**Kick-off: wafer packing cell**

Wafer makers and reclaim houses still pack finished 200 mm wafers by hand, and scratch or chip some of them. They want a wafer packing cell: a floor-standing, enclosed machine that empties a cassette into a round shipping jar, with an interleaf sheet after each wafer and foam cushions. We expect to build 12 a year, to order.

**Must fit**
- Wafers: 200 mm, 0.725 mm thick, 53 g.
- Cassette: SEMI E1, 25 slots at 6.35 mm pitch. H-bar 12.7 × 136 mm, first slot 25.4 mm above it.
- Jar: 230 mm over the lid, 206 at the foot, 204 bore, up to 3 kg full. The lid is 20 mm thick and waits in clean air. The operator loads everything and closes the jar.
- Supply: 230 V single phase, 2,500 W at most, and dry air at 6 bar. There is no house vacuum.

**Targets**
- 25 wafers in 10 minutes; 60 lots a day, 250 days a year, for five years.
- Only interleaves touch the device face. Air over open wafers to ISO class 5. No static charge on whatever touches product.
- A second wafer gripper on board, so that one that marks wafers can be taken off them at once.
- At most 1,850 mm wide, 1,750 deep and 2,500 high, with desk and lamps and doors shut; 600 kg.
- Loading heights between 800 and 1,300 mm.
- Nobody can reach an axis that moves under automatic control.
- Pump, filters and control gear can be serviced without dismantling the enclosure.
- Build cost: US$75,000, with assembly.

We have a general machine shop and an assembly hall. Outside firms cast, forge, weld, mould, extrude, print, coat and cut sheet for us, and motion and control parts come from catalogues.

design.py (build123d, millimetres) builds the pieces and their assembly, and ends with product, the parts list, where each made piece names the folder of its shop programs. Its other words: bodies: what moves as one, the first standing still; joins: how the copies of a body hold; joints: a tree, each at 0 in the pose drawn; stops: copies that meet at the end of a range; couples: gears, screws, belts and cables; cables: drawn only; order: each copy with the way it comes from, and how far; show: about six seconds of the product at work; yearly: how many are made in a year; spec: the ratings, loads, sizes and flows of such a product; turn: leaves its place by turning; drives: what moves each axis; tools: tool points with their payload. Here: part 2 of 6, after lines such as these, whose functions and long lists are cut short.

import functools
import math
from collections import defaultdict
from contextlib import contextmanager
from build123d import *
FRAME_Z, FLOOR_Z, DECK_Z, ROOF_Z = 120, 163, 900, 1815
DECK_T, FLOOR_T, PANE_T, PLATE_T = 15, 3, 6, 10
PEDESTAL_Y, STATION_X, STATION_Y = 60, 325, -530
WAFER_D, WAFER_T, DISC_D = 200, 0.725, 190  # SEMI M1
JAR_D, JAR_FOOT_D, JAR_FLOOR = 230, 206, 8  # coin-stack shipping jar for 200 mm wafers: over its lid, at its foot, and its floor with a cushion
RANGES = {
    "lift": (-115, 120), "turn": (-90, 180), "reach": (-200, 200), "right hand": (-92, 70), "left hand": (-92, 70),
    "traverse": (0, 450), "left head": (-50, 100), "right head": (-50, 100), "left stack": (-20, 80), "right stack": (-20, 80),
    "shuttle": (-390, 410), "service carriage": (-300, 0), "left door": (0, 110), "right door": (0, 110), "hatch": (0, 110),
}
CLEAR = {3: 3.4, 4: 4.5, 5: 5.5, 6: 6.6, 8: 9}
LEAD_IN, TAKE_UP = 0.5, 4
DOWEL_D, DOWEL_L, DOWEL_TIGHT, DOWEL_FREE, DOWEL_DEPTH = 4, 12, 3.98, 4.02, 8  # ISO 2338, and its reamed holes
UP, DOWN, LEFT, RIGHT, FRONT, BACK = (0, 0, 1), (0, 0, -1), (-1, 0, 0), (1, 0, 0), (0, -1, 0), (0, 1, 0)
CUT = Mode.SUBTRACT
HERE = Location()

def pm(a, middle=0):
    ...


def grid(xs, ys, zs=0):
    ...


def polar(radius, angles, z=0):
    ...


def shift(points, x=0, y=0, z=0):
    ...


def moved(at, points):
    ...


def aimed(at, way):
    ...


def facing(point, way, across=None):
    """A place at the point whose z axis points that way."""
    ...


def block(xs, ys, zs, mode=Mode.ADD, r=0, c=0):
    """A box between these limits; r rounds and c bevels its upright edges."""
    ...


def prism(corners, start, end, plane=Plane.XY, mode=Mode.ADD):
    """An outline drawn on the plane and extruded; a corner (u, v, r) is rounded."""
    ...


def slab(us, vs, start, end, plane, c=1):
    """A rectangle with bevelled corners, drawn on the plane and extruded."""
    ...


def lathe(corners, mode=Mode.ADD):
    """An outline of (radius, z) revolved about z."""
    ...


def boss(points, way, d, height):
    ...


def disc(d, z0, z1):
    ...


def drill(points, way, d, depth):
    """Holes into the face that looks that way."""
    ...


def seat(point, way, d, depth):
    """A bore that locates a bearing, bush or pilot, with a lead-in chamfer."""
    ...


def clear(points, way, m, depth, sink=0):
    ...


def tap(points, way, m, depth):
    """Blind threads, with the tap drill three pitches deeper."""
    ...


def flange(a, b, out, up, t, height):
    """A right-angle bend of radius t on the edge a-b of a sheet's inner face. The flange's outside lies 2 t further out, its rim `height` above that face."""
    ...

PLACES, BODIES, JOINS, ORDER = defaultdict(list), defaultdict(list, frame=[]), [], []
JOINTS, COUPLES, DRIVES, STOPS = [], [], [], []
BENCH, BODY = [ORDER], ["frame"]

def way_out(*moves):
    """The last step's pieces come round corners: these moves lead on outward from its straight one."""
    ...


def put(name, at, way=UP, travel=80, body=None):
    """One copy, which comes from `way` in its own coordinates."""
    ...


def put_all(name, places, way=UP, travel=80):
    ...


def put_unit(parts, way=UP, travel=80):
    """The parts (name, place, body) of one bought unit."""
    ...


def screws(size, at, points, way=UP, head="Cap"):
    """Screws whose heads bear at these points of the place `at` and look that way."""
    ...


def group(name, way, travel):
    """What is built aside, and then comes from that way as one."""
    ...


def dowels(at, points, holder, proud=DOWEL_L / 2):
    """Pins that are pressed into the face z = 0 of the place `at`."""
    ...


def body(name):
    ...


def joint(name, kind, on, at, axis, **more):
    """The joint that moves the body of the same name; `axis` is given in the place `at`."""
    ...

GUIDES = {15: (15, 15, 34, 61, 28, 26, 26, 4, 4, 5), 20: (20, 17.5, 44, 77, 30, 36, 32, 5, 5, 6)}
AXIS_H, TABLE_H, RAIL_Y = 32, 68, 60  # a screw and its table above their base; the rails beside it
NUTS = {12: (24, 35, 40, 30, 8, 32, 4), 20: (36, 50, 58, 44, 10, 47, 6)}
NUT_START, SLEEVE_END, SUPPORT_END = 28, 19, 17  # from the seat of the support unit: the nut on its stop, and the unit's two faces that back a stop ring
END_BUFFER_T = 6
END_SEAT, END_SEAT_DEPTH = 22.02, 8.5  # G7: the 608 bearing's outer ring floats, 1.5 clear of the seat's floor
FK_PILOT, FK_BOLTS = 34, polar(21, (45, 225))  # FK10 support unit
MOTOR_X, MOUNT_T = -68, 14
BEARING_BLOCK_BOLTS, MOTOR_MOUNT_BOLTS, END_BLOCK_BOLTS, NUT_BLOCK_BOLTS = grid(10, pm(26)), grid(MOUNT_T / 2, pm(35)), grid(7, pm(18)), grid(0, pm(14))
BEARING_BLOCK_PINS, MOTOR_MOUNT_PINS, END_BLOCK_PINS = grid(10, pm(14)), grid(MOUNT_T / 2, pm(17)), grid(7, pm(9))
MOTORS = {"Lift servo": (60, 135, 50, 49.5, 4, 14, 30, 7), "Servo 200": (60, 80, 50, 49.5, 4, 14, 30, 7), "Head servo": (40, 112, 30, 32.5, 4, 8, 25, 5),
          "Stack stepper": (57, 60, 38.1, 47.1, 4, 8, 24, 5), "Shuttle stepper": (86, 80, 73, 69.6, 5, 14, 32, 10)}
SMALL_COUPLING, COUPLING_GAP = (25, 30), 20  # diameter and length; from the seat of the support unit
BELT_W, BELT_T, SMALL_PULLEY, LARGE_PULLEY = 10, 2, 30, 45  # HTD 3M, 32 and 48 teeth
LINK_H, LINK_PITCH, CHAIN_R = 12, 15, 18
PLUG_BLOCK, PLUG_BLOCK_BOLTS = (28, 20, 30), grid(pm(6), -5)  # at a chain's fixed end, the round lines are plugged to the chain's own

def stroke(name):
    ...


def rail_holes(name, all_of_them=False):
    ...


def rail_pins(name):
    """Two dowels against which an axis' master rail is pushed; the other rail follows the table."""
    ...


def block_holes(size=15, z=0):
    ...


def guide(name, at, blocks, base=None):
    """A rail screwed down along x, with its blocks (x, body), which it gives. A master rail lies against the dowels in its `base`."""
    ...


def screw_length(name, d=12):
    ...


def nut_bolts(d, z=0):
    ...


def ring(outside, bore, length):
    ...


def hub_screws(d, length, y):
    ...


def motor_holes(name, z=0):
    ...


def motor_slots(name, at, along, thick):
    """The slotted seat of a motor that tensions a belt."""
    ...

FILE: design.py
def fit_motor(name, at, rotor, on, size, slotted=0):
    """The motor, its screws and its rotor's hinge, with nuts behind a slotted plate of that thickness; gives the case and the shaft."""
    pair = put_unit([(name, at, on), (name + " shaft", at, rotor)], DOWN, 45)
    screws(size, at, motor_holes(name, -MOTORS[name][7]), DOWN)
    if slotted:
        put_all(f"Hex nut M{MOTORS[name][4]}", [at * Pos(p) for p in motor_holes(name, slotted)], UP, 15)
    joint(rotor, "hinge", on, at, UP)
    return pair


def pulley(d, bore, hub=0):
    """A pulley with one flange."""
    r = d / 2
    with BuildPart() as part:
        lathe([(bore / 2, -hub), *([(r - 3, -hub), (r - 3, 0)] if hub else []), (r + 3, 0), (r + 3, 1.5), (r, 1.5), (r, 13), (bore / 2, 13)])
    return part.part


def make_screw_pulley():
    return pulley(SMALL_PULLEY, 8)


def make_stack_pulley():
    return pulley(SMALL_PULLEY, 8, 18)


def make_shuttle_pulley():
    return pulley(SMALL_PULLEY, 14)


def belt(d, centres):
    with BuildPart() as part:
        with BuildSketch(Plane.XY.offset(2)):
            with Locations((centres / 2, 0)):
                SlotCenterToCenter(centres, d + 2 * BELT_T)
                SlotCenterToCenter(centres, d, mode=CUT)
        extrude(amount=BELT_W)
    return part.part


def belt_drive(loop, follows, drive, wheels):
    COUPLES.append({"follows": follows, "drive": drive, "between": wheels, "belt": loop})


def turned_over(at):
    """The place of a belt's second pulley, whose flange keeps the belt's other edge."""
    return at * Pos(0, 0, BELT_W + 4) * Rot(180, 0, 0)


def chain_holes(lower):
    return grid(-lower - 8, pm(5))


def chain(lower, upper, radius, wide):
    """A cable chain: its fixed run lies on z = 0 and ends in a tab, its bend is at x = 0."""
    middle, top = radius + LINK_H / 2, 2 * radius + LINK_H
    with BuildPart() as part:
        for high, across, mode in ((LINK_H, wide, Mode.ADD), (LINK_H - 3, wide - 3, CUT)):
            with BuildSketch(Plane.XZ) as band:
                with Locations((0, middle)):
                    Circle(radius + high / 2)
                    Circle(radius - high / 2, mode=CUT)
                    Rectangle(top, top, align=(Align.MAX, Align.CENTER), mode=CUT)
                for run, z in ((lower, middle - radius), (upper, middle + radius)):
                    with Locations((0, z)):
                        Rectangle(run, high, align=(Align.MAX, Align.CENTER))
            extrude(band.sketch, amount=across / 2, both=True, mode=mode)
        with Locations([(-x, 0, z) for run, z in ((lower, LINK_H), (upper, top)) for x in range(8, run - 5, LINK_PITCH)]):
            Box(8, wide - 3, 4, mode=CUT)
        pins = [(-x, 0, z) for run, z in ((lower, middle - radius), (upper, middle + radius)) for x in range(0, run - 5, LINK_PITCH)]
        for side in (FRONT, BACK):  # the links' pivots
            drill(shift(pins + [(x, 0, middle + z) for x, z, _ in polar(radius, (-45, 0, 45))], y=side[1] * wide / 2), side, 4, 0.6)
        block((-lower - 14, -lower), pm(wide / 2), (0, 4))
        drill(chain_holes(lower), DOWN, 3, 4)
    return part.part


def chain_end_place(sizes):
    """The top of the last link, in the chain's coordinates."""
    return Pos(-sizes[1], 0, 2 * sizes[2] + LINK_H)


def chain_end(sizes, xs, rise, side=0):
    """The moving end's bracket: its cheeks take the last link, and its back lies against the slide, `rise` above the link."""
    h = sizes[3] / 2 + 0.1
    block(xs, (-h - 1.2 - side, h + 1.2), (0.1, rise))
    for s in (-1, 1):
        block((0, 20), sorted((s * h, s * (h + 1.2))), (-LINK_H, rise))


def make_plug_block():
    x, y, z = PLUG_BLOCK
    with BuildPart() as part:
        block(pm(x / 2), pm(y / 2), (0, z), c=1)
        clear(shift(PLUG_BLOCK_BOLTS, z=z), UP, 3, z, z - 8)
    return part.part


def fit_plug_block(at):
    put("Plug block", at, UP, 40)
    screws("M3x16", at, shift(PLUG_BLOCK_BOLTS, z=8))


def make_bearing_block():
    with BuildPart() as part:
        slab(pm(32), (0, 55), 0, 20, Plane.YZ, 0.5)
        seat((0, 0, AXIS_H), LEFT, FK_PILOT, 20)
        drill(moved(facing((0, 0, AXIS_H), RIGHT), FK_BOLTS), LEFT, 4, 20)
        clear(shift(BEARING_BLOCK_BOLTS, z=55), UP, 5, 55, 17)
        drill(BEARING_BLOCK_PINS, DOWN, DOWEL_FREE, DOWEL_DEPTH)
    return part.part


def make_motor_mount():
    with BuildPart() as part:
        slab(pm(42), (0, 64), 0, MOUNT_T, Plane.YZ, 0.5)
        seat((0, 0, AXIS_H), LEFT, MOTORS["Servo 200"][2], MOUNT_T)
        drill(moved(facing((0, 0, AXIS_H), RIGHT), motor_holes("Servo 200")), LEFT, 4, MOUNT_T)
        clear(shift(MOTOR_MOUNT_BOLTS, z=64), UP, 5, 64, 26)
        drill(MOTOR_MOUNT_PINS, DOWN, DOWEL_FREE, DOWEL_DEPTH)
    return part.part


def make_end_block():
    with BuildPart() as part:
        slab(pm(25), (0, 50), 0, 14, Plane.YZ, 0.5)
        seat((0, 0, AXIS_H), LEFT, END_SEAT, END_SEAT_DEPTH)
        drill([(0, 0, AXIS_H)], LEFT, 18, 14)
        clear(shift(END_BLOCK_BOLTS, z=50), UP, 5, 50, 12)
        drill(END_BLOCK_PINS, DOWN, DOWEL_FREE, DOWEL_DEPTH)
    return part.part


def nut_block(d):
    """x = 0 is its middle, z = 0 the screw's axis."""
    across, _, rim, flats, _, _, m = NUTS[d]
    h, top = 13.5, TABLE_H - AXIS_H
    with BuildPart() as part:
        slab(pm(rim / 2 + 2), (-across / 2 - 6, top), -h, h, Plane.YZ)
        seat((-h, 0, 0), LEFT, across, 2 * h)
        drill(moved(facing((-h, 0, 0), RIGHT), nut_bolts(d)), LEFT, m, 2 * h)
        tap(shift(NUT_BLOCK_BOLTS, z=top), UP, 5, 12)
    return part.part


def make_nut_block_12():
    return nut_block(12)


def make_nut_block_20():
    return nut_block(20)


def nut_block_x(name, d=12):
    """Where the nut block's middle stands, from the bearing block's face."""
    return NUT_START - RANGES[name][0] + NUTS[d][4] + 13.5


def axis_bolts(name, d=12, mount=True):
    return BEARING_BLOCK_BOLTS + shift(END_BLOCK_BOLTS, screw_length(name, d)) + (shift(MOTOR_MOUNT_BOLTS, MOTOR_X) if mount else [])


def axis_pins(name, d=12, mount=True):
    return BEARING_BLOCK_PINS + shift(END_BLOCK_PINS, screw_length(name, d)) + (shift(MOTOR_MOUNT_PINS, MOTOR_X) if mount else [])


def fit_support(at, rotor):
    """The unit's lock nut draws its inner rings against the screw's shoulder. Gives its housing."""
    housing, _ = put_unit([("Support housing", at, None), ("Support sleeve", at, rotor)], DOWN, 60)
    screws("M4x16", at, shift(FK_BOLTS, z=-6), DOWN)
    return housing


def fit_stop_ring(name, along, rotor, shaft):
    stop = put(name, along * Pos(0, 0, SLEEVE_END), DOWN, 70, rotor)
    JOINS.append([stop, shaft, "press"])
    return stop


def bond_buffer(name, at, way, backing):
    stop = put(name, at, way, 20)
    JOINS.append([stop, backing, "glue"])
    return stop


def fit_end_bearing(at, rotor, shaft):
    """The inner ring is pressed against the screw's shoulder; the outer one slides in its seat."""
    _, inner = put_unit([("Bearing outer ring", at, None), ("Bearing inner ring", at, rotor)], UP, 15)
    JOINS.append([inner, shaft, "press"])


def drive(name, pair, rated, speed, brake=False, peak=3):
    DRIVES.append({"joint": name, "by": pair, "rated": rated, "peak": peak * rated, "speed": speed, "brake": brake})


def screw_axis(name, at, base, d, lead, motor_name=None):
    """A ball screw along x of the place `at`, with its blocks, coupling and motor, dowelled and screwed to its base. Gives the screw, and the motor's case and shaft."""
    on, rotor, length, pair = BODY[-1], name + " rotor", screw_length(name, d), None
    along = at * facing((0, 0, AXIS_H), RIGHT)
    nut_at = along * Pos(0, 0, NUT_START - RANGES[name][0])
    dowels(at, axis_pins(name, d, motor_name), base)
    with group(name + " screw", aimed(at, UP), 90):
        shaft, nut = put_unit([(name.capitalize() + " screw", along, rotor), (f"Ball nut {d}", nut_at, name)])
        with body(name):
            carrier = put(f"Nut block {d}", at * Pos(nut_block_x(name, d), 0, AXIS_H), RIGHT, length + RANGES[name][0])
            screws(f"M{NUTS[d][6]}x20", nut_at, nut_bolts(d), DOWN, "Cap" if d == 12 else "Button")  # the heads leave the stop ring 4 mm or more to give
        if d == 12:
            near = fit_stop_ring("Stop ring 12", along, rotor, shaft)
        fit_end_bearing(along * Pos(0, 0, length), rotor, shaft)
        with group(name + " end block", aimed(at, RIGHT), 20):
            far = bond_buffer("End buffer", along * Pos(0, 0, length - END_BUFFER_T), DOWN, put("End block", at * Pos(length, 0, 0)))
        with group(name + " bearing block", aimed(at, LEFT), 70):
            put("Bearing block", at)
            housing = fit_support(along, rotor)
            if d == 20:
                near = bond_buffer("Stop ring 20", along * Pos(0, 0, SUPPORT_END), UP, housing)
        if motor_name:
            hub = put("Large coupling", along * facing((0, 0, -COUPLING_GAP), DOWN), UP, 25, rotor)
            with group(name + " motor", aimed(at, LEFT), 30):
                put("Motor mount", at * Pos(MOTOR_X, 0, 0))
                pair = fit_motor(motor_name, along * Pos(0, 0, MOTOR_X), rotor, on, "M4x16")
            JOINS.extend([[hub, shaft, "clamp"], [hub, pair[1], "clamp"]])
        else:
            joint(rotor, "hinge", on, along, UP)
    screws("M5x45", at, shift(axis_bolts(name, d, motor_name), z=38))
    joint(name, "slide", on, nut_at, UP)
    COUPLES.append({"follows": rotor, "drive": name, "ratio": -360 / lead, "between": [shaft, nut], "unit": True})
    STOPS.extend({"joint": name, "at": end, "between": met} for end, met in zip(RANGES[name], ([nut, near], [carrier if d == 12 else nut, far])))
    return shaft, pair


def table_holes(z, block_x, nut_x, rails=pm(RAIL_Y)):
    """The holes of a 10 mm table on risers and a nut block."""
    for y in rails:
        clear(shift(block_holes(15, z), block_x, y), UP, 4, z, 4)
    clear(shift(NUT_BLOCK_BOLTS, nut_x, z=z), UP, 5, z, 5)


def table_screws(at, block_x, nut_x, rails=pm(RAIL_Y)):
    screws("M4x50", at, [p for y in rails for p in shift(block_holes(15, PLATE_T - 4), block_x, y)])
    screws("M5x16", at, shift(NUT_BLOCK_BOLTS, nut_x, z=PLATE_T - 5))


def risers(table, block_x, rails=pm(RAIL_Y)):
    put_all("Riser", [table * Pos(block_x, y, GUIDES[15][4] - TABLE_H) for y in rails])


# ================================================================ transfer: lift, turn, reach and two hands
HOUSING_X, HOUSING_Y, HOUSING_Z, WALL_T, COVER_T = 160, 125, 375, 12, 2
WALL_H = DECK_Z - HOUSING_Z
WALL_BOLTS = grid(pm(HOUSING_X - WALL_T / 2), pm(90))
TOP_PLATE_BOLTS = grid(pm(175), pm(115))
COVER_ROWS, COVER_PORTS, PORT_D = (25, WALL_H - 25), grid((-100, 0, 100), 10, COVER_T), 13
LIFT_SCREW_X, LIFT_RAIL_X, LIFT_RAIL_Y, LIFT_TABLE_X, LIFT_BLOCKS = 190, 80, 70, 290, 50  # measured up the wall
LIFT_NUT_X = LIFT_SCREW_X + nut_block_x("lift", 20) - LIFT_TABLE_X
SHELF_Z, SHELF_X, CHEEK_Y, TURN_MOTOR_X = 685, HOUSING_X - WALL_T - TABLE_H - WALL_T, 38, -100
CHEEK_BOLTS, SHELF_BOLTS = (25, 73), (14, 99)
REDUCER_BOLTS, OUTPUT_BOLTS, PEDESTAL_BOLTS = polar(40, range(0, 360, 90)), polar(27, range(45, 360, 90)), polar(51, range(0, 360, 90))
PEDESTAL_D, PEDESTAL_Z, SPIGOT_D, SPIGOT_H = 85, SHELF_Z + 58, 70, 2
BEAM_Z, BEAM_L, BEAM_T, BEAM_BOLTS = 1095, 610, 20, polar(36.5, range(60, 360, 90))
LABYRINTH_BOLTS = polar(52, (90, 210, 330))
REACH_SCREW_X, STAGE_L, STAGE_W, BEAM_GROOVE_END = -179, 600, 160, (-260, -84)
REACH_CHAIN, REACH_CHAIN_AT, REACH_PLUGS_AT = (390, 200, CHAIN_R, 21), (212, -90), (-222, -90)
HAND_CHAIN, HAND_CHAIN_AT, TRAY_DROP, TRAY_BOLTS = (65, 220, CHAIN_R, 18), (45, -94), 24, (-150, 40)
HAND_X, HAND_Z, HAND_T, PINION_Y, PINION_D = 180, GUIDES[15][4], 8, 36, 20
RING_X, BLADE_T, FOIL_T, PAD_H, PAD_R, ROOT_T = 250, 2.5, 0.3, 0.5, 72, 12
RING_FLATS, WAFER_AHEAD = 170, 16  # the ring passes between the cassette's teeth, and stops short of its tapered back with the wafer's middle ahead of its own
BLADE_BOLTS, BLADE_PORT, PADS = grid((93, 112), pm(18)), (102, 0, 0), shift(polar(PAD_R, (60, 180, 300)), RING_X)
RACK_X, RACK_L, RACK_BOLTS = 85, 190, grid((15, 175), 6)
BUFFER_D, BANJO_STEM = 8, 4
BUFFERS = [(HAND_X + end + side * (GUIDES[15][3] + BUFFER_D) / 2, -12.5, 0) for end, side in zip(RANGES["right hand"], (-1, 1))]
GEARHEAD_BOLTS, VALVE_BOLTS = grid(pm(24), PINION_Y), grid(-72, (-15, 40))
MAPPER_X, MAPPER_H, MAPPER_BOLTS = 114.5, 9, grid(0, pm(9.5))  # the sensor that finds the wafers' heights as the lift passes the cassette
HAND_TOW = Pos(-HAND_X, 0, -HAND_Z - TRAY_DROP) * Rot(0, 0, 180) * Pos(*HAND_CHAIN_AT, 0) * chain_end_place(HAND_CHAIN)  # from the hand plate
HAND_TOW_H, HAND_TOW_BOLTS = -HAND_TOW.position.Z, grid(35, pm(5))
REACH_TOW = Pos(*REACH_CHAIN_AT, 0) * chain_end_place(REACH_CHAIN)  # from the beam
REACH_TOW_H = TABLE_H + PLATE_T - TRAY_DROP - 2 - REACH_TOW.position.Z
WALL_PINS, STRIP_W = grid(HOUSING_X - WALL_T / 2, pm(60)), 45
TUBE_BOLTS, TUBE_L, TUBE_FLANGE_T = polar(16, (0, 120, 240)), 94, 3
# A pin under the pedestal meets a buffer a little beyond each end of the turn, and keeps the lines in the pedestal from winding up
OVERRUN, ADAPTER_T, TURN_STOP_H, TURN_STOP_BOLTS = 3, 16, 40, grid(SHELF_X - 9, pm(7))
STOP_PIN_R, STOP_PIN_D, STOP_PIN_L, STOP_PIN_STUD = 50, 16, 15, 12
STOP_PIN_AT = polar(STOP_PIN_R, (180 - sum(RANGES["turn"]) / 2,), -ADAPTER_T)[0]
TURN_BUFFER_D, TURN_BUFFER_L, TURN_BUFFER_STUD = 16, 20, 8
TURN_BUFFERS = [Rot(0, 0, s * (180 - stroke("turn") / 2 - OVERRUN)) * facing((STOP_PIN_R, -s * (STOP_PIN_D / 2 + TURN_BUFFER_L), TURN_STOP_H - TURN_BUFFER_D / 2), (0, s, 0)) for s in (-1, 1)]


def housing_wall(tapped=(), pins=()):
    """x runs up the wall, z = 0 is its inner face."""
    with BuildPart() as part:
        block((0, WALL_H), pm(HOUSING_Y), (-WALL_T, 0))
        for x, way in ((0, LEFT), (WALL_H, RIGHT)):
            tap(grid(x, pm(90), -WALL_T / 2), way, 6, 16)
        for y, way in ((-HOUSING_Y, FRONT), (HOUSING_Y, BACK)):
            tap(grid(COVER_ROWS, y, -WALL_T / 2), way, 4, 10)
        if tapped:
            drill(tapped, UP, 5, WALL_T)
            drill(pins, UP, DOWEL_TIGHT, WALL_T)
            drill([(WALL_H, y, -WALL_T / 2) for _, y, _ in WALL_PINS], RIGHT, DOWEL_TIGHT, DOWEL_DEPTH)
    return part.part


def make_lift_wall():
    return housing_wall(shift(axis_bolts("lift", 20), LIFT_SCREW_X) + [p for y in pm(LIFT_RAIL_Y) for p in shift(rail_holes("Lift rail"), LIFT_RAIL_X, y)],
                        shift(axis_pins("lift", 20), LIFT_SCREW_X) + shift(rail_pins("Lift rail"), LIFT_RAIL_X, LIFT_RAIL_Y))


def make_plain_wall():
    return housing_wall()


def make_housing_floor():
    with BuildPart() as part:
        block(pm(HOUSING_X + 1), pm(HOUSING_Y + 4), (-15, 0), r=3)
        block(pm(32, HOUSING_X - WALL_T - AXIS_H), pm(32), (-15, 0), CUT, r=3)  # the end of the lift's motor stands in it
        clear(shift(WALL_BOLTS, z=-15), DOWN, 6, 15, 7)
    return part.part


def make_housing_cover():
    with BuildPart() as part:
        block(pm(HOUSING_X), (1, WALL_H - 1), (0, COVER_T))
        clear(grid(pm(HOUSING_X - WALL_T / 2), COVER_ROWS, COVER_T), UP, 4, COVER_T)
        drill(COVER_PORTS, UP, PORT_D, COVER_T)
        for x, y, _ in COVER_PORTS:  # the ports are open below, so that the cover comes off its cables
            block(pm(4.75, x), (0, y), (0, COVER_T), CUT)
    return part.part


def make_housing_strip():
    """It lies over a cover's edge, under the same screws."""
    with BuildPart() as part:
        block((HOUSING_X - STRIP_W, HOUSING_X), (1, WALL_H - 1), (0, COVER_T))
        clear(grid(HOUSING_X - WALL_T / 2, COVER_ROWS, COVER_T), UP, 4, COVER_T)
    return part.part


def make_pedestal_plate():
    with BuildPart() as part:
        block(pm(190), pm(150), (0, PLATE_T), r=40)
        drill([(0, 0, PLATE_T)], UP, PEDESTAL_D + 4, PLATE_T)
        clear(shift(WALL_BOLTS + TOP_PLATE_BOLTS, z=PLATE_T), UP, 6, PLATE_T, 6)
        drill(LABYRINTH_BOLTS, DOWN, 4, PLATE_T)
        drill(WALL_PINS, DOWN, DOWEL_FREE, PLATE_T)
    return part.part


def make_labyrinth():
    r = PEDESTAL_D / 2 + 1.5
    with BuildPart() as part:
        lathe([(r, -10), (60, -10), (60, 0), (r, 0), (r, -3), (r + 2.5, -3), (r + 2.5, -7), (r, -7)])
        clear(shift(LABYRINTH_BOLTS, z=-10), DOWN, 4, 10)
    return part.part


def lift_block_holes(z, ys=pm(LIFT_RAIL_Y)):
    return [p for x in pm(LIFT_BLOCKS) for y in ys for p in shift(block_holes(20, z), x, y)]


def cheek_holes():
    return grid([SHELF_Z - WALL_T - HOUSING_Z - LIFT_TABLE_X - down for down in CHEEK_BOLTS], pm(CHEEK_Y))


def make_lift_riser():
    high = TABLE_H - GUIDES[20][4]
    with BuildPart() as part:
        block(pm(78), pm(22), (0, high), c=1)
        clear(lift_block_holes(high, (0,)), UP, 5, high)
    return part.part


def make_lift_table():
    with BuildPart() as part:
        block(pm(85), pm(96), (0, WALL_T), c=3)
        clear(lift_block_holes(WALL_T) + shift(NUT_BLOCK_BOLTS, LIFT_NUT_X, z=WALL_T), UP, 5, WALL_T, 5)
        clear(cheek_holes(), DOWN, 6, WALL_T, 6)
    return part.part


def make_shelf_cheek():
    with BuildPart() as part:
        prism([(0, 0), (0, -88), (22, -88), (110, -22), (110, 0)], -WALL_T / 2, WALL_T / 2)
        tap(grid(0, [-down for down in CHEEK_BOLTS]), LEFT, 6, 16)
        tap(grid(SHELF_BOLTS, 0), BACK, 5, 12)
    return part.part


def shelf_holes(z):
    return grid([SHELF_X - x for x in SHELF_BOLTS], pm(CHEEK_Y), z)


def make_turn_shelf():
    with BuildPart() as part:
        block((-136, SHELF_X), pm(56), (-WALL_T, 0), c=3)
        seat((0, 0, 0), UP, 50, WALL_T)
        drill(REDUCER_BOLTS, UP, 4, WALL_T)
        motor_slots("Servo 200", facing((TURN_MOTOR_X, 0, 0), DOWN), RIGHT, WALL_T)
        clear(shelf_holes(0), UP, 5, WALL_T, 6)
        clear(TURN_STOP_BOLTS, UP, 6, WALL_T)
    return part.part


def make_turn_stop():
    """It stands on the shelf with its back against the lift table; each flank carries a buffer"""
    nose, heel = (p[:2] for p in moved(TURN_BUFFERS[1], grid(pm(TURN_BUFFER_D / 2 + 2), 0)))
    half = [nose, heel, (SHELF_X, heel[1])]
    with BuildPart() as part:
        prism([(x, -y) for x, y in half] + half[::-1], 0, TURN_STOP_H)
        tap(TURN_STOP_BOLTS, DOWN, 6, 16)
        for at in TURN_BUFFERS:
            tap([at.position], aimed(at, UP), 4, TURN_BUFFER_STUD + 2)
    return part.part


def make_turn_buffer():
    with BuildPart() as part:
        disc(4, -TURN_BUFFER_STUD, 0)
        disc(TURN_BUFFER_D, 0, TURN_BUFFER_L)
    return part.part


def make_turn_stop_pin():
    with BuildPart() as part:
        disc(8, -STOP_PIN_STUD, 0)
        disc(STOP_PIN_D, 0, STOP_PIN_L)
        with BuildSketch(Plane.XY.offset(STOP_PIN_L)):
            RegularPolygon(3, 6, major_radius=False)
        extrude(amount=-5, mode=CUT)
    return part.part


def make_reducer_case():
    with BuildPart() as part:
        lathe([(15.03, -4), (24.98, -4), (24.98, 0), (45, 0), (45, 22), (30.03, 22), (30.03, 10), (15.03, 10)])
        clear(shift(REDUCER_BOLTS, z=22), UP, 4, 22)
    return part.part


def make_reducer_output():
    with BuildPart() as part:
        lathe([(15.03, 10.03), (30, 10.03), (30, 22.03), (34.98, 22.03), (34.98, 44), (15.03, 44)])
        drill(shift(OUTPUT_BOLTS, z=44), UP, 5, 12)
    return part.part


def make_wave_generator():
    with BuildPart() as part:
        lathe([(10.5, -30), (15, -30), (15, 43), (10.5, 43)])
    return part.part


def make_hollow_pulley():
    return pulley(LARGE_PULLEY, 30)


def make_turn_pulley():
    return pulley(LARGE_PULLEY, 14)


def make_turn_belt():
    return belt(LARGE_PULLEY, -TURN_MOTOR_X)


def make_pedestal_adapter():
    with BuildPart() as part:
        disc(116, -ADAPTER_T, 0)
        drill([(0, 0, 0)], UP, 24, ADAPTER_T)
        seat((0, 0, 0), UP, SPIGOT_D, SPIGOT_H + 0.5)
        seat((0, 0, -ADAPTER_T), DOWN, SPIGOT_D, SPIGOT_H)
        clear(OUTPUT_BOLTS, UP, 5, ADAPTER_T, 8)
        drill(PEDESTAL_BOLTS, UP, 6, ADAPTER_T)
        drill(TUBE_BOLTS, UP, 3, ADAPTER_T)
        drill([STOP_PIN_AT], DOWN, 8, ADAPTER_T)
    return part.part


def make_cable_tube():
    """It turns with the pedestal and keeps the lines off the reducer's fast hollow shaft"""
    with BuildPart() as part:
        lathe([(8.75, -TUBE_L), (9.7, -TUBE_L), (10, 0.3 - TUBE_L), (10, -11), (11.5, -11), (11.98, -10.5), (11.98, 0), (20, 0), (20, TUBE_FLANGE_T), (8.75, TUBE_FLANGE_T)])
        clear(TUBE_BOLTS, DOWN, 3, TUBE_FLANGE_T)
    return part.part


def make_pedestal():
    high, r, pilot = BEAM_Z - BEAM_T + SPIGOT_H - PEDESTAL_Z, PEDESTAL_D / 2, SPIGOT_D / 2 - 0.02
    with BuildPart() as part:
        lathe([(30, -SPIGOT_H), (pilot - LEAD_IN, -SPIGOT_H), (pilot, LEAD_IN - SPIGOT_H), (pilot, 0), (58, 0), (58, 12), (r, 12), (r, high - LEAD_IN), (r - LEAD_IN, high), (30, high)])
        clear(shift(PEDESTAL_BOLTS, z=12), UP, 6, 12)
        tap(shift(BEAM_BOLTS, z=high), UP, 5, 15)
    return part.part


def make_beam():
    with BuildPart() as part:
        block(pm(BEAM_L / 2), (-100, 80), (-BEAM_T, 0), c=2)
        seat((0, 0, -BEAM_T), DOWN, PEDESTAL_D + 0.04, SPIGOT_H)
        drill([(0, 0, 0)], UP, 40, BEAM_T)
        with BuildSketch():  # cable way to the chain and the motor
            SlotCenterPoint([end / 2 for end in BEAM_GROOVE_END], (0, 0), 26)
        extrude(amount=-10, mode=CUT)
        clear(BEAM_BOLTS, UP, 5, BEAM_T, 10)
        drill(shift(axis_bolts("reach"), REACH_SCREW_X), UP, 5, BEAM_T)
        drill(shift(axis_pins("reach"), REACH_SCREW_X) + shift(rail_pins("Beam rail"), -STAGE_L / 2, RAIL_Y), UP, DOWEL_TIGHT, BEAM_T)
        drill([p for y in pm(RAIL_Y) for p in shift(rail_holes("Beam rail"), -STAGE_L / 2, y)], UP, 4, BEAM_T)
        clear(shift(chain_holes(REACH_CHAIN[0]), *REACH_CHAIN_AT, -BEAM_T), DOWN, 3, BEAM_T, 12)
        tap(shift(PLUG_BLOCK_BOLTS, *REACH_PLUGS_AT), UP, 3, 10)
    return part.part


def make_reach_chain():
    return chain(*REACH_CHAIN)


def make_hand_chain():
    return chain(*HAND_CHAIN)


def make_reach_chain_end():
    """It lies under the front tray, on the screws of the hand's chain."""
    holes = moved(REACH_TOW.inverse(), shift(chain_holes(HAND_CHAIN[0]), *HAND_CHAIN_AT, REACH_TOW.position.Z))
    with BuildPart() as part:
        chain_end(REACH_CHAIN, (holes[0][0] - 7, 20), REACH_TOW_H, 2.5)
        clear(holes, DOWN, 3, REACH_TOW_H, 2)
    return part.part


def make_hand_chain_end():
    with BuildPart() as part:
        chain_end(HAND_CHAIN, (0, 45), HAND_TOW_H)
        clear(HAND_TOW_BOLTS, DOWN, 3, HAND_TOW_H, 2)
    return part.part


def make_stage():
    with BuildPart() as part:
        block(pm(STAGE_L / 2), pm(STAGE_W / 2), (0, PLATE_T), c=20)  # the cut corners pass the left column
        table_holes(PLATE_T, 0, REACH_SCREW_X + nut_block_x("reach"))
        drill(shift(rail_holes("Beam rail"), -STAGE_L / 2), DOWN, 4, PLATE_T)
        drill(shift(rail_pins("Beam rail"), -STAGE_L / 2), DOWN, DOWEL_TIGHT, PLATE_T)
        for side in (HERE, Rot(0, 0, 180)):
            drill(moved(side * Pos(RACK_X, PINION_Y + PINION_D / 2, 0), RACK_BOLTS) + moved(side, BUFFERS), DOWN, 4, PLATE_T)
            tap(moved(side, grid(TRAY_BOLTS, -STAGE_W / 2, PLATE_T / 2)), aimed(side, FRONT), 4, 10)
    return part.part


def make_chain_tray():
    """y = 0 is the stage's edge, z = 0 the tray's floor."""
    with BuildPart() as part:
        block((-190, 75), (-26, -4), (-2, 0))
        flange((-190, -4, 0), (75, -4, 0), BACK, UP, 2, TRAY_DROP)
        block((-130, -85), (-21.5, -8), (-2, 0), CUT, r=5)
        clear(grid(TRAY_BOLTS, -2, TRAY_DROP - PLATE_T / 2), FRONT, 4, 2)
        clear(shift(chain_holes(HAND_CHAIN[0]), HAND_CHAIN_AT[0], HAND_CHAIN_AT[1] + STAGE_W / 2), UP, 3, 2)
    return part.part


def make_hand_rack():
    """Module 1."""
    with BuildPart() as part:
        block((0, RACK_L), (0.05, 12), (0, 16))
        clear(shift(RACK_BOLTS, z=16), UP, 4, 16, 5)
    return part.part


def make_hand_pinion():
    return ring(PINION_D, 8, 18)


def make_hand_buffer():
    """The hand homes against the inner one at low current."""
    with BuildPart() as part:
        disc(4, -8, 0)
        disc(BUFFER_D, 0, 14)
    return part.part


def make_hand_plate():
    with BuildPart() as part:
        prism([(-85, -26), (120, -26), (120, 26), (40, 26, 8), (40, 58), (-28, 58, 5), (-28, 106, 3), (-52, 106, 3), (-52, 58, 5), (-85, 58)], 0, HAND_T)
        seat((0, PINION_Y, HAND_T), UP, 22, HAND_T)
        clear(block_holes(15, HAND_T), UP, 4, HAND_T)
        drill(GEARHEAD_BOLTS + VALVE_BOLTS + BLADE_BOLTS + moved(HAND_TOW, shift(HAND_TOW_BOLTS, z=HAND_TOW_H)), DOWN, 3, HAND_T)
    return part.part


def make_hand_motor():
    with BuildPart() as part:
        block(pm(29), pm(18), (0, 4), r=3)
        block(pm(18), pm(18), (4, 26), c=3)
        disc(24, 26, 38)
        block(pm(17), pm(17), (38, 67), c=4)
        for zs in ((38, 44), (61, 67)):
            block(pm(17.5), pm(17.5), zs, c=3)
        disc(21.96, -2, 0)
        clear(shift(GEARHEAD_BOLTS, y=-PINION_Y, z=4), UP, 3, 4)
        drill([(0, 0, -2)], DOWN, 8.06, 22.05)
    return part.part


def make_hand_motor_shaft():
    with BuildPart() as part:
        disc(8, -28, 20)
    return part.part


def make_hand_valve():
    """Vacuum valve with check valve and vacuum switch."""
    with BuildPart() as part:
        block((-84, -60), (-26, 58), (0, 8))
        block((-84, -60), (-8, 33), (8, 42), c=2)
        block((-60, -31), (-6, 26), (0, 34), c=1)
        clear(shift(VALVE_BOLTS, z=8), UP, 3, 8)
    return part.part


def blade_plate(thick):
    with BuildSketch() as outline:
        with Locations((RING_X, 0)):
            Circle(DISC_D / 2)
            Rectangle(2 * DISC_D, RING_FLATS, mode=Mode.INTERSECT)
        with Locations((85, 0)):
            Rectangle(90, 52, align=(Align.MIN, Align.CENTER))
        fillet(outline.vertices().filter_by_position(Axis.X, 100, 200), 20)
        with Locations((RING_X, 0)):
            Circle(60, mode=CUT)
    extrude(outline.sketch, amount=thick)
    clear(BLADE_BOLTS, DOWN, 3, thick)

def make_ring_blade():
    with BuildPart() as part:
        blade_plate(BLADE_T)
        with BuildSketch():  # vacuum channel
            SlotArc(CenterArc((RING_X, 0), PAD_R, 60, 240), 9)
            SlotCenterPoint(((BLADE_PORT[0] + RING_X - PAD_R) / 2, 0), BLADE_PORT[:2], 9)
        extrude(amount=1.5, mode=CUT)
        drill(PADS, DOWN, 6, BLADE_T)
        drill([BLADE_PORT], DOWN, 3.5, BLADE_T)
    return part.part


def make_blade_root():
    """Bonded over the blade's port; it carries the fitting and the mapping sensor, and spreads the screws' force."""
    with BuildPart() as part:
        block((85, 120), pm(26), (0, ROOT_T), c=1)
        clear(BLADE_BOLTS, DOWN, 3, ROOT_T)
        drill([BLADE_PORT], DOWN, 5, ROOT_T)
        drill(shift(MAPPER_BOLTS, MAPPER_X), DOWN, 3, ROOT_T)
    return part.part


def make_mapping_sensor():
    """Its two screws aim its beam, which leaves the window along x."""
    with BuildPart() as part:
        block(pm(5.5), pm(13), (0, MAPPER_H), c=0.5)
        block((5, 5.5), pm(6), pm(2.5, MAPPER_H / 2), CUT)
        clear(MAPPER_BOLTS, DOWN, 3, MAPPER_H)
    return part.part


def make_blade_foil():
    with BuildPart() as part:
        blade_plate(FOIL_T)
    return part.part


def make_vacuum_pad():
    with BuildPart() as part:
        lathe([(1, -0.9), (2.97, -0.9), (2.97, 0), (6.5, 0), (6.5, PAD_H), (5.5, PAD_H), (5.5, 0.3), (1, 0.3)])
    return part.part


def make_banjo_fitting():
    """M5 hollow stem, 4 mm push-in port toward -x."""
    with BuildPart() as part:
        disc(5, -BANJO_STEM, 0)
        disc(10, 0, 10)
        with BuildSketch(Plane.XY.offset(10)):
            RegularPolygon(4, 6, major_radius=False)
        extrude(amount=3)
        boss([(0, 0, 5)], LEFT, 8, 14)
        drill([(0, 0, -BANJO_STEM)], DOWN, 2.4, BANJO_STEM + 6)
        drill([(-14, 0, 5)], LEFT, 4.1, 14)
    return part.part


def build_hand(name, side, slide):
    """`side` lies on the stage's top, with x toward this hand's ring."""
    rotor, at = name + " rotor", side * Pos(HAND_X, 0, HAND_Z)
    top = at * Pos(0, 0, HAND_T)
    rack_at = side * Pos(RACK_X, PINION_Y + PINION_D / 2, 0)
    rack = put("Hand rack", rack_at)
    screws("M4x20", rack_at, shift(RACK_BOLTS, z=11))
    STOPS.extend({"joint": name, "at": end, "between": [slide, stop]} for end, stop in zip(RANGES[name], put_all("Hand buffer", [side * Pos(p) for p in BUFFERS], UP, 20)))
    tray = side * Rot(0, 0, 180) * Pos(0, -STAGE_W / 2, -TRAY_DROP)
    with group(name + " tray", UP, LINK_H + 2):
        put("Chain tray", tray)
        links = tray * Pos(HAND_CHAIN_AT[0], HAND_CHAIN_AT[1] + STAGE_W / 2, 0)
        put("Hand chain", links)
        if name == "left hand":
            put("Reach chain end", CENTRE * Pos(0, 0, BEAM_Z) * REACH_TOW, DOWN, 20)
            screws("M3x8", links, shift(chain_holes(HAND_CHAIN[0]), z=-REACH_TOW_H), DOWN, "Button")
        else:
            screws("M3x6", links, shift(chain_holes(HAND_CHAIN[0]), z=-2), DOWN, "Button")
    way_out(tuple(60 * w for w in aimed(tray, FRONT)))
    screws("M4x10", tray, grid(TRAY_BOLTS, -2, TRAY_DROP - PLATE_T / 2), FRONT, "Button")
    with body(name):
        with group(name, UP, 60):
            put("Hand plate", at)
            motor_at = top * Pos(0, PINION_Y, 0)
            pair = put_unit([("Hand motor", motor_at, name), ("Hand motor shaft", motor_at, rotor)], UP, 40)
            screws("M3x10", top, shift(GEARHEAD_BOLTS, z=4))
            pinion = put("Hand pinion", motor_at * Pos(0, 0, -30), DOWN, 30, rotor)
            put("Hand chain end", at * HAND_TOW, DOWN, 20)
            screws("M3x8", at * HAND_TOW, shift(HAND_TOW_BOLTS, z=2), DOWN, "Button")
            put("Hand valve", top)
            screws("M3x16", top, shift(VALVE_BOLTS, z=8))
            face = top * Pos(0, 0, FOIL_T + BLADE_T)
            with group(name + " blade", UP, 20):
                blade = put("Ring blade", top * Pos(0, 0, FOIL_T))
                glued = [put("Blade foil", top, DOWN, 10), put("Blade root", face, UP, 10), *put_all("Vacuum pad", [face * Pos(p) for p in PADS], UP, 10)]
            put("Banjo fitting", face * Pos(BLADE_PORT) * Pos(0, 0, ROOT_T), UP, 20)
            screws("M3x20", face, shift(BLADE_BOLTS, z=ROOT_T))
            mapper = face * Pos(MAPPER_X, 0, ROOT_T)
            put("Mapping sensor", mapper, UP, 20)
            screws("M3x16", mapper, shift(MAPPER_BOLTS, z=MAPPER_H))
        screws("M4x12", at, block_holes(15, HAND_T))
    JOINS.extend([[piece, blade, "glue"] for piece in glued] + [[pinion, pair[1], "clamp"]])
    joint(name, "slide", "reach", at, RIGHT)
    joint(rotor, "hinge", name, motor_at, UP)
    COUPLES.append({"follows": rotor, "drive": name, "ratio": 360 / (math.pi * PINION_D), "between": [pinion, rack], "unit": True})
    drive(name, pair, 40, 150, peak=1.5)  # 0.1 N m running, 0.15 at most, x 5 x 0.8 on a 10 mm radius
    TOOLS.append({"on": blade, "at": tuple((face * Pos(RING_X, 0, 0)).position), "payload_kg": 1})


TOOLS = []
CENTRE = Pos(0, PEDESTAL_Y, 0)


def build_transfer():
    wall = CENTRE * facing((HOUSING_X - WALL_T, 0, HOUSING_Z), LEFT, UP)
    table = wall * Pos(LIFT_TABLE_X, 0, TABLE_H)
    shelf, pedestal, top = CENTRE * Pos(0, 0, SHELF_Z), CENTRE * Pos(0, 0, PEDESTAL_Z), CENTRE * Pos(0, 0, DECK_Z)
    with group("transfer drive", UP, 580):
        plate = put("Lift wall", wall)
        for y in pm(LIFT_RAIL_Y):
            guide("Lift rail", wall * Pos(LIFT_RAIL_X, y, 0), [(LIFT_TABLE_X - LIFT_RAIL_X + x, "lift") for x in pm(LIFT_BLOCKS)], y > 0 and plate)
        _, pair = screw_axis("lift", wall * Pos(LIFT_SCREW_X, 0, 0), plate, 20, 10, "Lift servo")
        drive("lift", pair, 700, 200, True)  # 1.27 N m on a 10 mm lead, 90 % efficient
        with body("lift"):
            put_all("Lift riser", [wall * Pos(LIFT_TABLE_X, y, GUIDES[20][4]) for y in pm(LIFT_RAIL_Y)])
            with group("lift table", LEFT, 60):
                put("Lift table", table)
                put_all("Shelf cheek", [shelf * facing((SHELF_X, y, -WALL_T), BACK, LEFT) for y in pm(CHEEK_Y)], RIGHT, 20)
                screws("M6x20", table, shift(cheek_holes(), z=6), DOWN)
            screws("M5x50", table, lift_block_holes(WALL_T - 5))
            screws("M5x16", table, shift(NUT_BLOCK_BOLTS, LIFT_NUT_X, z=WALL_T - 5))
            put("Turn shelf", shelf)
            screws("M5x16", shelf, shelf_holes(-6))
            _, output, wave = put_unit([("Reducer case", shelf, "lift"), ("Reducer output", shelf, "turn"), ("Wave generator", shelf, "turn rotor")])
            screws("M4x30", shelf, shift(REDUCER_BOLTS, z=22))
            with group("turn stop", UP, 70):
                put("Turn stop", shelf)
                for at in TURN_BUFFERS:
                    put("Turn buffer", shelf * at, UP, 15)
            screws("M6x25", shelf, shift(TURN_STOP_BOLTS, z=-WALL_T), DOWN)
            pair = fit_motor("Servo 200", shelf * facing((TURN_MOTOR_X, 0, 0), DOWN), "turn motor", "lift", "M4x25", WALL_T)
            under = shelf * facing((TURN_MOTOR_X, 0, -18), DOWN)
            hollow, loop = put("Hollow pulley", under * Pos(-TURN_MOTOR_X, 0, 0), UP, 25, "turn rotor"), put("Turn belt", under, UP, 25)
            wheels = [put("Turn pulley", turned_over(under), DOWN, 25, "turn motor"), hollow]
            belt_drive(loop, "turn motor", "turn rotor", wheels)
        JOINS.extend([[wheels[0], pair[1], "clamp"], [wheels[1], wave, "clamp"]])
        joint("turn", "hinge", "lift", shelf, UP)
        joint("turn rotor", "hinge", "lift", shelf, UP)
        COUPLES.insert(-1, {"follows": "turn rotor", "drive": "turn", "ratio": -50, "between": [wave, output], "unit": True})
        drive("turn", pair, 20, 120, peak=2.5)  # 0.64 N m x 50, 65 % efficient
        with body("turn"):
            with group("pedestal adapter", UP, 80):
                put("Pedestal adapter", pedestal)
                put("Turn stop pin", pedestal * facing(STOP_PIN_AT, DOWN), UP, 20)
            screws("M5x16", pedestal, shift(OUTPUT_BOLTS, z=-8))
            sleeve = pedestal * Pos(0, 0, -SPIGOT_H - 0.5)
            put("Cable tube", sleeve, UP, TUBE_L + 10)
            screws("M3x10", sleeve, shift(TUBE_BOLTS, z=TUBE_FLANGE_T))
            put("Pedestal", pedestal)
            screws("M6x25", pedestal, shift(PEDESTAL_BOLTS, z=12))
        base = CENTRE * Pos(0, 0, HOUSING_Z)
        put("Housing floor", base, DOWN, 30)
        put("Plain wall", CENTRE * facing((WALL_T - HOUSING_X, 0, HOUSING_Z), RIGHT, UP), DOWN, 30)
        screws("M6x20", base, shift(WALL_BOLTS, z=-8), DOWN)
        dowels(top, WALL_PINS, plate)
        with group("pedestal plate", UP, 220):
            put("Pedestal plate", top)
            put("Labyrinth", top, DOWN, 20)
            screws("M4x16", top, shift(LABYRINTH_BOLTS, z=-10), DOWN)
        screws("M6x16", top, shift(WALL_BOLTS, z=4))
        for turn in (0, 180):
            cover = base * Rot(0, 0, turn) * facing((0, -HOUSING_Y, 0), FRONT)
            put("Housing cover", cover, UP, 40)
            put_all("Housing strip", [cover * Pos(0, 0, COVER_T), cover * Pos(0, WALL_H, COVER_T) * Rot(0, 0, 180)], UP, 20)
            screws("M4x12", cover, grid(pm(HOUSING_X - WALL_T / 2), COVER_ROWS, 2 * COVER_T), UP, "Button")
            put_all(f"Grommet {PORT_D}", [cover * Pos(p) for p in COVER_PORTS], UP, 10)
    screws("M6x16", top, shift(TOP_PLATE_BOLTS, z=4))
    beam = CENTRE * Pos(0, 0, BEAM_Z)
    stage = beam * Pos(0, 0, TABLE_H)
    with body("turn"):
        with group("beam", UP, 40):
            plate = put("Beam", beam)
            links = beam * Pos(*REACH_CHAIN_AT, 0)
            put("Reach chain", links)
            screws("M3x12", links, shift(chain_holes(REACH_CHAIN[0]), z=-8), DOWN)
            fit_plug_block(beam * Pos(*REACH_PLUGS_AT, 0))
        screws("M5x20", beam, shift(BEAM_BOLTS, z=-10))
        for y in pm(RAIL_Y):
            guide("Beam rail", beam * Pos(-STAGE_L / 2, y, 0), [(STAGE_L / 2, "reach")], y > 0 and plate)
        _, pair = screw_axis("reach", beam * Pos(REACH_SCREW_X, 0, 0), plate, 12, 10, "Servo 200")
        drive("reach", pair, 350, 500)  # 0.64 N m on a 10 mm lead
    with body("reach"):
        risers(stage, 0)
        plate = put("Stage", stage)
        table_screws(stage, 0, REACH_SCREW_X + nut_block_x("reach"))
        slides = guide("Beam rail", stage * Pos(-STAGE_L / 2, 0, PLATE_T), [(STAGE_L / 2 + HAND_X, "right hand"), (STAGE_L / 2 - HAND_X, "left hand")], plate)
        for name, turn, slide in zip(("right hand", "left hand"), (0, 180), slides):
            build_hand(name, stage * Pos(0, 0, PLATE_T) * Rot(0, 0, turn), slide)


# ================================================================ stations and stack lifts
# Left: the magazine of interleaves. Middle: the magazine of foam cushions, which the traverse reaches. Right: the nest for the jar in which the stack is built.
STATION_W, STATION_D = 290, 296
STATION_BOLTS = grid(pm(132), pm(135))
STACK_Y, STACK_RODS, STACK_SEAT, YOKE_Z, PILLAR_D = 45, 45, -138, -110, 16  # heights from the deck; the yoke at its lowest
PLATEN_Z = {"left": 15, "right": 36}
PILLARS = {"left": grid(pm(48), (75, 125)), "right": grid(pm(103), pm(78))}
STACK_MOTOR_Y, MOTOR_PLATE_Z, STACK_ROD_D, PLATEN_RECESS_R = 105, -199, 9.96, 88
LEAD_NUT_BOLTS, BELT_COVER_Y, BELT_COVER_H, BELT_COVER_BOLTS = grid(pm(12), 0), (17, 141), 40, grid(pm(35.5), 79)
NEST_R, NEST_BORE_R, NEST_POST, NEST_POST_H, NEST_RING_Z, NEST_RING_H, NEST_BEAM = 107, WAFER_D / 2 + 1, 16, 116, 90, 24, 8
NEST_ANGLES, FLAG_ANGLES, SHELL_ANGLES = range(0, 360, 90), range(30, 360, 90), (-45, 45)
JAR_BASE, JAR_BASE_T, JAR_BASE_BOLTS = 196, 24, grid(pm(60), -40)
SHELL_R, SHELL_T = JAR_D / 2 + 1, 10
SHELL_BOLTS, PLATEN_FLOOR = polar(SHELL_R + SHELL_T / 2, pm(4)), 9
CUSHION_FLOOR_Z, GROOVE_W, YOKE_GUARD_BOLTS = 67, 14, grid(pm(STACK_RODS), STACK_Y)
COUPLING_GUARD_D, COUPLING_GUARD_T, COUPLING_GUARD_SEAT, KEY_HOLE_D = 60, 3, 2, 8
SENSOR_POSTS = {"left": [], "middle": grid(15, (40, 128)), "right": [(-135, -7, 0), (-7, -135, 0)], "jar": grid(-90, pm(90))}
SENSOR_POST_H = 48


def rod_holes(z=0):
    return grid(pm(STACK_RODS), STACK_Y, z)


def station_plate(side, from_below=(), tapped=(), grooves_from=None):
    with BuildPart() as part:
        block(pm(STATION_W / 2), pm(STATION_D / 2), (0, PLATE_T), r=3)
        if grooves_from is not None:
            with BuildSketch(Plane.XY.offset(PLATE_T)):
                with PolarLocations(grooves_from + STATION_W / 2, 4):
                    SlotOverall(STATION_W, GROOVE_W)
            extrude(amount=-3, mode=CUT)
        clear(shift(STATION_BOLTS, z=PLATE_T), UP, 6, PLATE_T, 6)
        clear(list(from_below) + SENSOR_POSTS[side], DOWN, 5, PLATE_T, 5)
        if side in PILLARS:
            clear(shift(PILLARS[side], z=PLATE_T), UP, 5, PLATE_T, 5)
            drill([(0, STACK_Y, 0)], DOWN, 18, PLATE_T)
            drill(rod_holes(), DOWN, 12, PLATE_T)
        if tapped:
            drill(tapped, DOWN, 5, PLATE_T)
    return part.part


def make_left_station_plate():
    return station_plate("left", polar(NEST_R + NEST_POST / 2, NEST_ANGLES), grooves_from=NEST_R + NEST_POST + 1)


def make_middle_station_plate():
    return station_plate("middle", polar(NEST_R + 1, FLAG_ANGLES), grooves_from=20)


def make_right_station_plate():
    return station_plate("right", tapped=JAR_BASE_BOLTS)


def spacer_rod(d, length):
    with BuildPart() as part:
        lathe([(0, 0), (d / 2 - LEAD_IN, 0), (d / 2, LEAD_IN), (d / 2, length - LEAD_IN), (d / 2 - LEAD_IN, length), (0, length)])
        tap([(0, 0, 0)], DOWN, 5, 13)
        tap([(0, 0, length)], UP, 5, 13)
    return part.part


def make_stack_pillar():
    return spacer_rod(PILLAR_D, -STACK_SEAT - PLATE_T)


def make_motor_pillar():
    return ring(PILLAR_D, CLEAR[5], STACK_SEAT - MOTOR_PLATE_Z - PLATE_T)


def make_left_stack_rod():
    return spacer_rod(STACK_ROD_D, PLATEN_Z["left"] - YOKE_Z - PLATE_T)


def make_right_stack_rod():
    return spacer_rod(STACK_ROD_D, PLATEN_Z["right"] - YOKE_Z - PLATE_T)


def make_rod_bush():
    with BuildPart() as part:
        lathe([(5.01, -PLATE_T), (6.02, -PLATE_T), (6.02, 0), (9, 0), (9, 1), (5.01, 1)])
    return part.part


def stack_plate(xs, ys, side, pilot, bolts):
    block(xs, ys, (0, PLATE_T), c=3)
    clear(PILLARS[side], DOWN, 5, PLATE_T)
    seat((0, STACK_Y, 0), DOWN, pilot, PLATE_T)
    drill(shift(bolts, y=STACK_Y), DOWN, 4, PLATE_T)


def make_left_stack_plate():
    with BuildPart() as part:
        stack_plate(pm(58), BELT_COVER_Y, "left", FK_PILOT, FK_BOLTS)
        motor_slots("Stack stepper", facing((0, STACK_MOTOR_Y, PLATE_T), DOWN), BACK, PLATE_T)
        drill(BELT_COVER_BOLTS + YOKE_GUARD_BOLTS, DOWN, 4, PLATE_T)
    return part.part


def make_right_stack_plate():
    with BuildPart() as part:
        stack_plate(pm(115), pm(90), "right", FK_PILOT, FK_BOLTS)
        drill(YOKE_GUARD_BOLTS, DOWN, 4, PLATE_T)
    return part.part


def make_stack_motor_plate():
    with BuildPart() as part:
        stack_plate(pm(115), pm(90), "right", MOTORS["Stack stepper"][2], motor_holes("Stack stepper"))
        drill([(0, STACK_Y, PLATE_T)], UP, COUPLING_GUARD_D + 0.4, COUPLING_GUARD_SEAT)
    return part.part


def make_belt_cover():
    """It keeps fingers in the open bay out of the left stack's belt"""
    y0, y1 = BELT_COVER_Y
    with BuildPart() as part:
        block(pm(41), BELT_COVER_Y, (-BELT_COVER_H, 0), c=3)
        block(pm(30), (y0 + 4, y1 - 4), (4 - BELT_COVER_H, 0), CUT, r=7)
        clear(BELT_COVER_BOLTS, UP, 4, BELT_COVER_H)
    return part.part


def make_yoke_guard():
    """A clear sleeve from plate to plate, which keeps fingers in the open bay from the yoke and its screw"""
    high = -STACK_SEAT - PLATE_T - 0.5
    with BuildPart() as part:
        block(pm(58), pm(21.5, STACK_Y), (0, high), r=4)
        block(pm(55.5), pm(19, STACK_Y), (3, high), CUT, r=1.5)
        block(pm(30), pm(19, STACK_Y), (0, 3), CUT)
        clear(YOKE_GUARD_BOLTS, DOWN, 4, 3)
    return part.part


def make_coupling_guard():
    """A clear tube round the right stack's coupling, in a recess of the motor's plate. Once the motor is in, a key reaches both hubs' screws through its two holes"""
    r, room = COUPLING_GUARD_D / 2, STACK_SEAT - MOTOR_PLATE_Z - PLATE_T + COUPLING_GUARD_SEAT
    with BuildPart() as part:
        disc(COUPLING_GUARD_D, 0, room - 0.3)
        drill([(0, 0, 0)], DOWN, COUPLING_GUARD_D - 2 * COUPLING_GUARD_T, room)
        drill([(0, -r, room - COUPLING_GAP - z) for *_, z in hub_screws(*SMALL_COUPLING, 0)], FRONT, KEY_HOLE_D, 2 * COUPLING_GUARD_T)
    return part.part


def make_lead_screw():
    with BuildPart() as part:
        lathe([(0, -33), (3.5, -33), (4, -32.5), (4, -18), (5, -18), (5, 19), (6, 19), (6, 145), (5, 146), (0, 146)])
    return part.part


def make_lead_nut():
    with BuildPart() as part:
        lathe([(6.03, -4), (16, -4), (16, 0), (7.98, 0), (7.98, 16), (6.03, 16)])
        clear(LEAD_NUT_BOLTS, UP, 3, 4)
    return part.part


def make_stack_belt():
    return belt(SMALL_PULLEY, STACK_MOTOR_Y - STACK_Y)


def make_stack_yoke():
    with BuildPart() as part:
        block(pm(54), pm(17), (0, PLATE_T), c=3)
        seat((0, 0, 0), DOWN, 16, PLATE_T)
        drill(LEAD_NUT_BOLTS, DOWN, 3, PLATE_T)
        clear(grid(pm(STACK_RODS), 0), DOWN, 5, PLATE_T, 5)
    return part.part


def make_platen():
    with BuildPart() as part:
        lathe([(0, 0), (97, 0), (98, 1), (98, 11), (97, 12), (PLATEN_RECESS_R, 12), (PLATEN_RECESS_R, PLATEN_FLOOR), (0, PLATEN_FLOOR)])
        clear(rod_holes(PLATEN_FLOOR), UP, 5, PLATEN_FLOOR, 5)
    return part.part


def make_jar_platen():
    """Its pocket centres the jar's foot under the head."""
    r = JAR_FOOT_D / 2 + 0.2
    with BuildPart() as part:
        lathe([(12, 0), (r + 4.5, 0), (r + 5.5, 1), (r + 5.5, PLATEN_FLOOR + 4), (r + 2, PLATEN_FLOOR + 4), (r, PLATEN_FLOOR + 2), (r, PLATEN_FLOOR), (12, PLATEN_FLOOR)])
        clear(rod_holes(PLATEN_FLOOR), UP, 5, PLATEN_FLOOR, 5)
    return part.part


def make_nest_post():
    """Below the ring, which sits on its step, it is flush with the ring's bore."""
    h = NEST_POST / 2
    with BuildPart() as part:
        block((NEST_BORE_R - NEST_R - h, h), pm(h), (0, NEST_POST_H))
        block((-NEST_POST, -h), pm(h), (NEST_RING_Z - NEST_RING_H / 2, NEST_POST_H), CUT)
        tap([(0, 0, 0)], DOWN, 5, 13)
        clear([(h, 0, NEST_RING_Z)], RIGHT, 4, NEST_POST, 5)
        drill([(h, 0, NEST_RING_Z + NEST_BEAM)], RIGHT, 5, NEST_POST)
    return part.part


def make_nest_ring():
    """A light beam crosses it at the height at which the top interleaf is picked."""
    h, r = NEST_RING_H / 2, NEST_BORE_R
    with BuildPart() as part:
        lathe([(r, 2 - h), (r + 2, -h), (NEST_R, -h), (NEST_R, h), (r + 2, h), (r, h - 2)])
        for point, way in zip(polar(NEST_R, NEST_ANGLES), (RIGHT, BACK, LEFT, FRONT)):
            drill([point], way, 4, 7)
            if way in (LEFT, RIGHT):
                drill(shift([point], z=NEST_BEAM), way, 2.5, 7)
    return part.part


def make_barrel_sensor():
    with BuildPart() as part:
        disc(5, -14, 8)
        with BuildSketch():
            RegularPolygon(4, 6, major_radius=False)
        extrude(amount=2.7)
    return part.part


def make_guide_flag():
    with BuildPart() as part:
        prism([(-9, 0), (9, 0), (9, 78, 6), (75, 88), (75, 105), (-9, 105)], -7, 7, Plane.XZ)
        tap([(0, 0, 0)], DOWN, 5, 13)
        clear([(0, -7, CUSHION_FLOOR_Z)], FRONT, 4, 14)
    return part.part


def make_cushion_floor():
    """A floor between the flags, which centre the cushions on it; the sensor looks up through its hole"""
    with BuildPart() as part:
        disc(2 * NEST_BORE_R, -PLATE_T / 2, PLATE_T / 2)
        drill(moved(Rot(0, 0, -FLAG_ANGLES[0]), shift(SENSOR_POSTS["middle"][:1], z=PLATE_T / 2)), UP, 12, PLATE_T)
        for point, way in zip(polar(NEST_BORE_R, NEST_ANGLES), (RIGHT, BACK, LEFT, FRONT)):
            tap([point], way, 4, 13)
    return part.part


def make_sensor_post():
    return spacer_rod(14, SENSOR_POST_H)


def make_beam_sensor():
    with BuildPart() as part:
        disc(5, -8, 0)
        block(pm(7), pm(7), (0, 13), c=2)
    return part.part


def make_jar_base():
    with BuildPart() as part:
        block(pm(JAR_BASE / 2), pm(JAR_BASE / 2), (0, JAR_BASE_T), r=6)
        drill(rod_holes(), DOWN, 20, JAR_BASE_T)
        clear(shift(JAR_BASE_BOLTS, z=JAR_BASE_T), UP, 5, JAR_BASE_T, 12)
        clear(SENSOR_POSTS["jar"], DOWN, 5, JAR_BASE_T, 14)
        clear([p for a in SHELL_ANGLES for p in moved(Rot(0, 0, a), SHELL_BOLTS)], DOWN, 4, JAR_BASE_T, 14)
    return part.part


def arc_wall(inner, outer, high, angle):
    with BuildSketch() as outline:
        Circle(outer)
        Circle(inner, mode=CUT)
        Polygon((0, 0), *[p[:2] for p in polar(2 * outer, pm(angle))], align=None, mode=Mode.INTERSECT)
    extrude(outline.sketch, amount=high)


def make_jar_shell():
    """The two shells guide the jar down to the platen's pocket."""
    with BuildPart() as part:
        arc_wall(SHELL_R, SHELL_R + SHELL_T, 76, 14)
        tap(SHELL_BOLTS, DOWN, 4, 12)
        drill([(SHELL_R + SHELL_T + 1, 0, 40)], RIGHT, 4, SHELL_T + 2)
    return part.part


def make_shell_band():
    with BuildPart() as part:
        arc_wall(SHELL_R + SHELL_T, SHELL_R + SHELL_T + 5, 22, 18)
        clear([(SHELL_R + SHELL_T + 5, 0, 11)], RIGHT, 4, 6)
    return part.part


def fit_sensor_posts(at, pair, grip, size):
    """Of the middle pair, the front one looks up at the cushions. The other pairs are the two ends of a beam, which the jar breaks with its rim and with its wall."""
    points = SENSOR_POSTS[pair]
    put_all("Sensor post", [at * Pos(p) for p in points])
    screws(size, at, shift(points, z=-grip), DOWN)
    turns = [0 if pair == "middle" else math.degrees(math.atan2(b[1] - a[1], b[0] - a[0])) for a, b in (points, points[::-1])]
    put_all("Beam sensor", [at * Pos(p) * Pos(0, 0, SENSOR_POST_H) * Rot(0, 0, turn) for p, turn in zip(points, turns)], UP, 20)
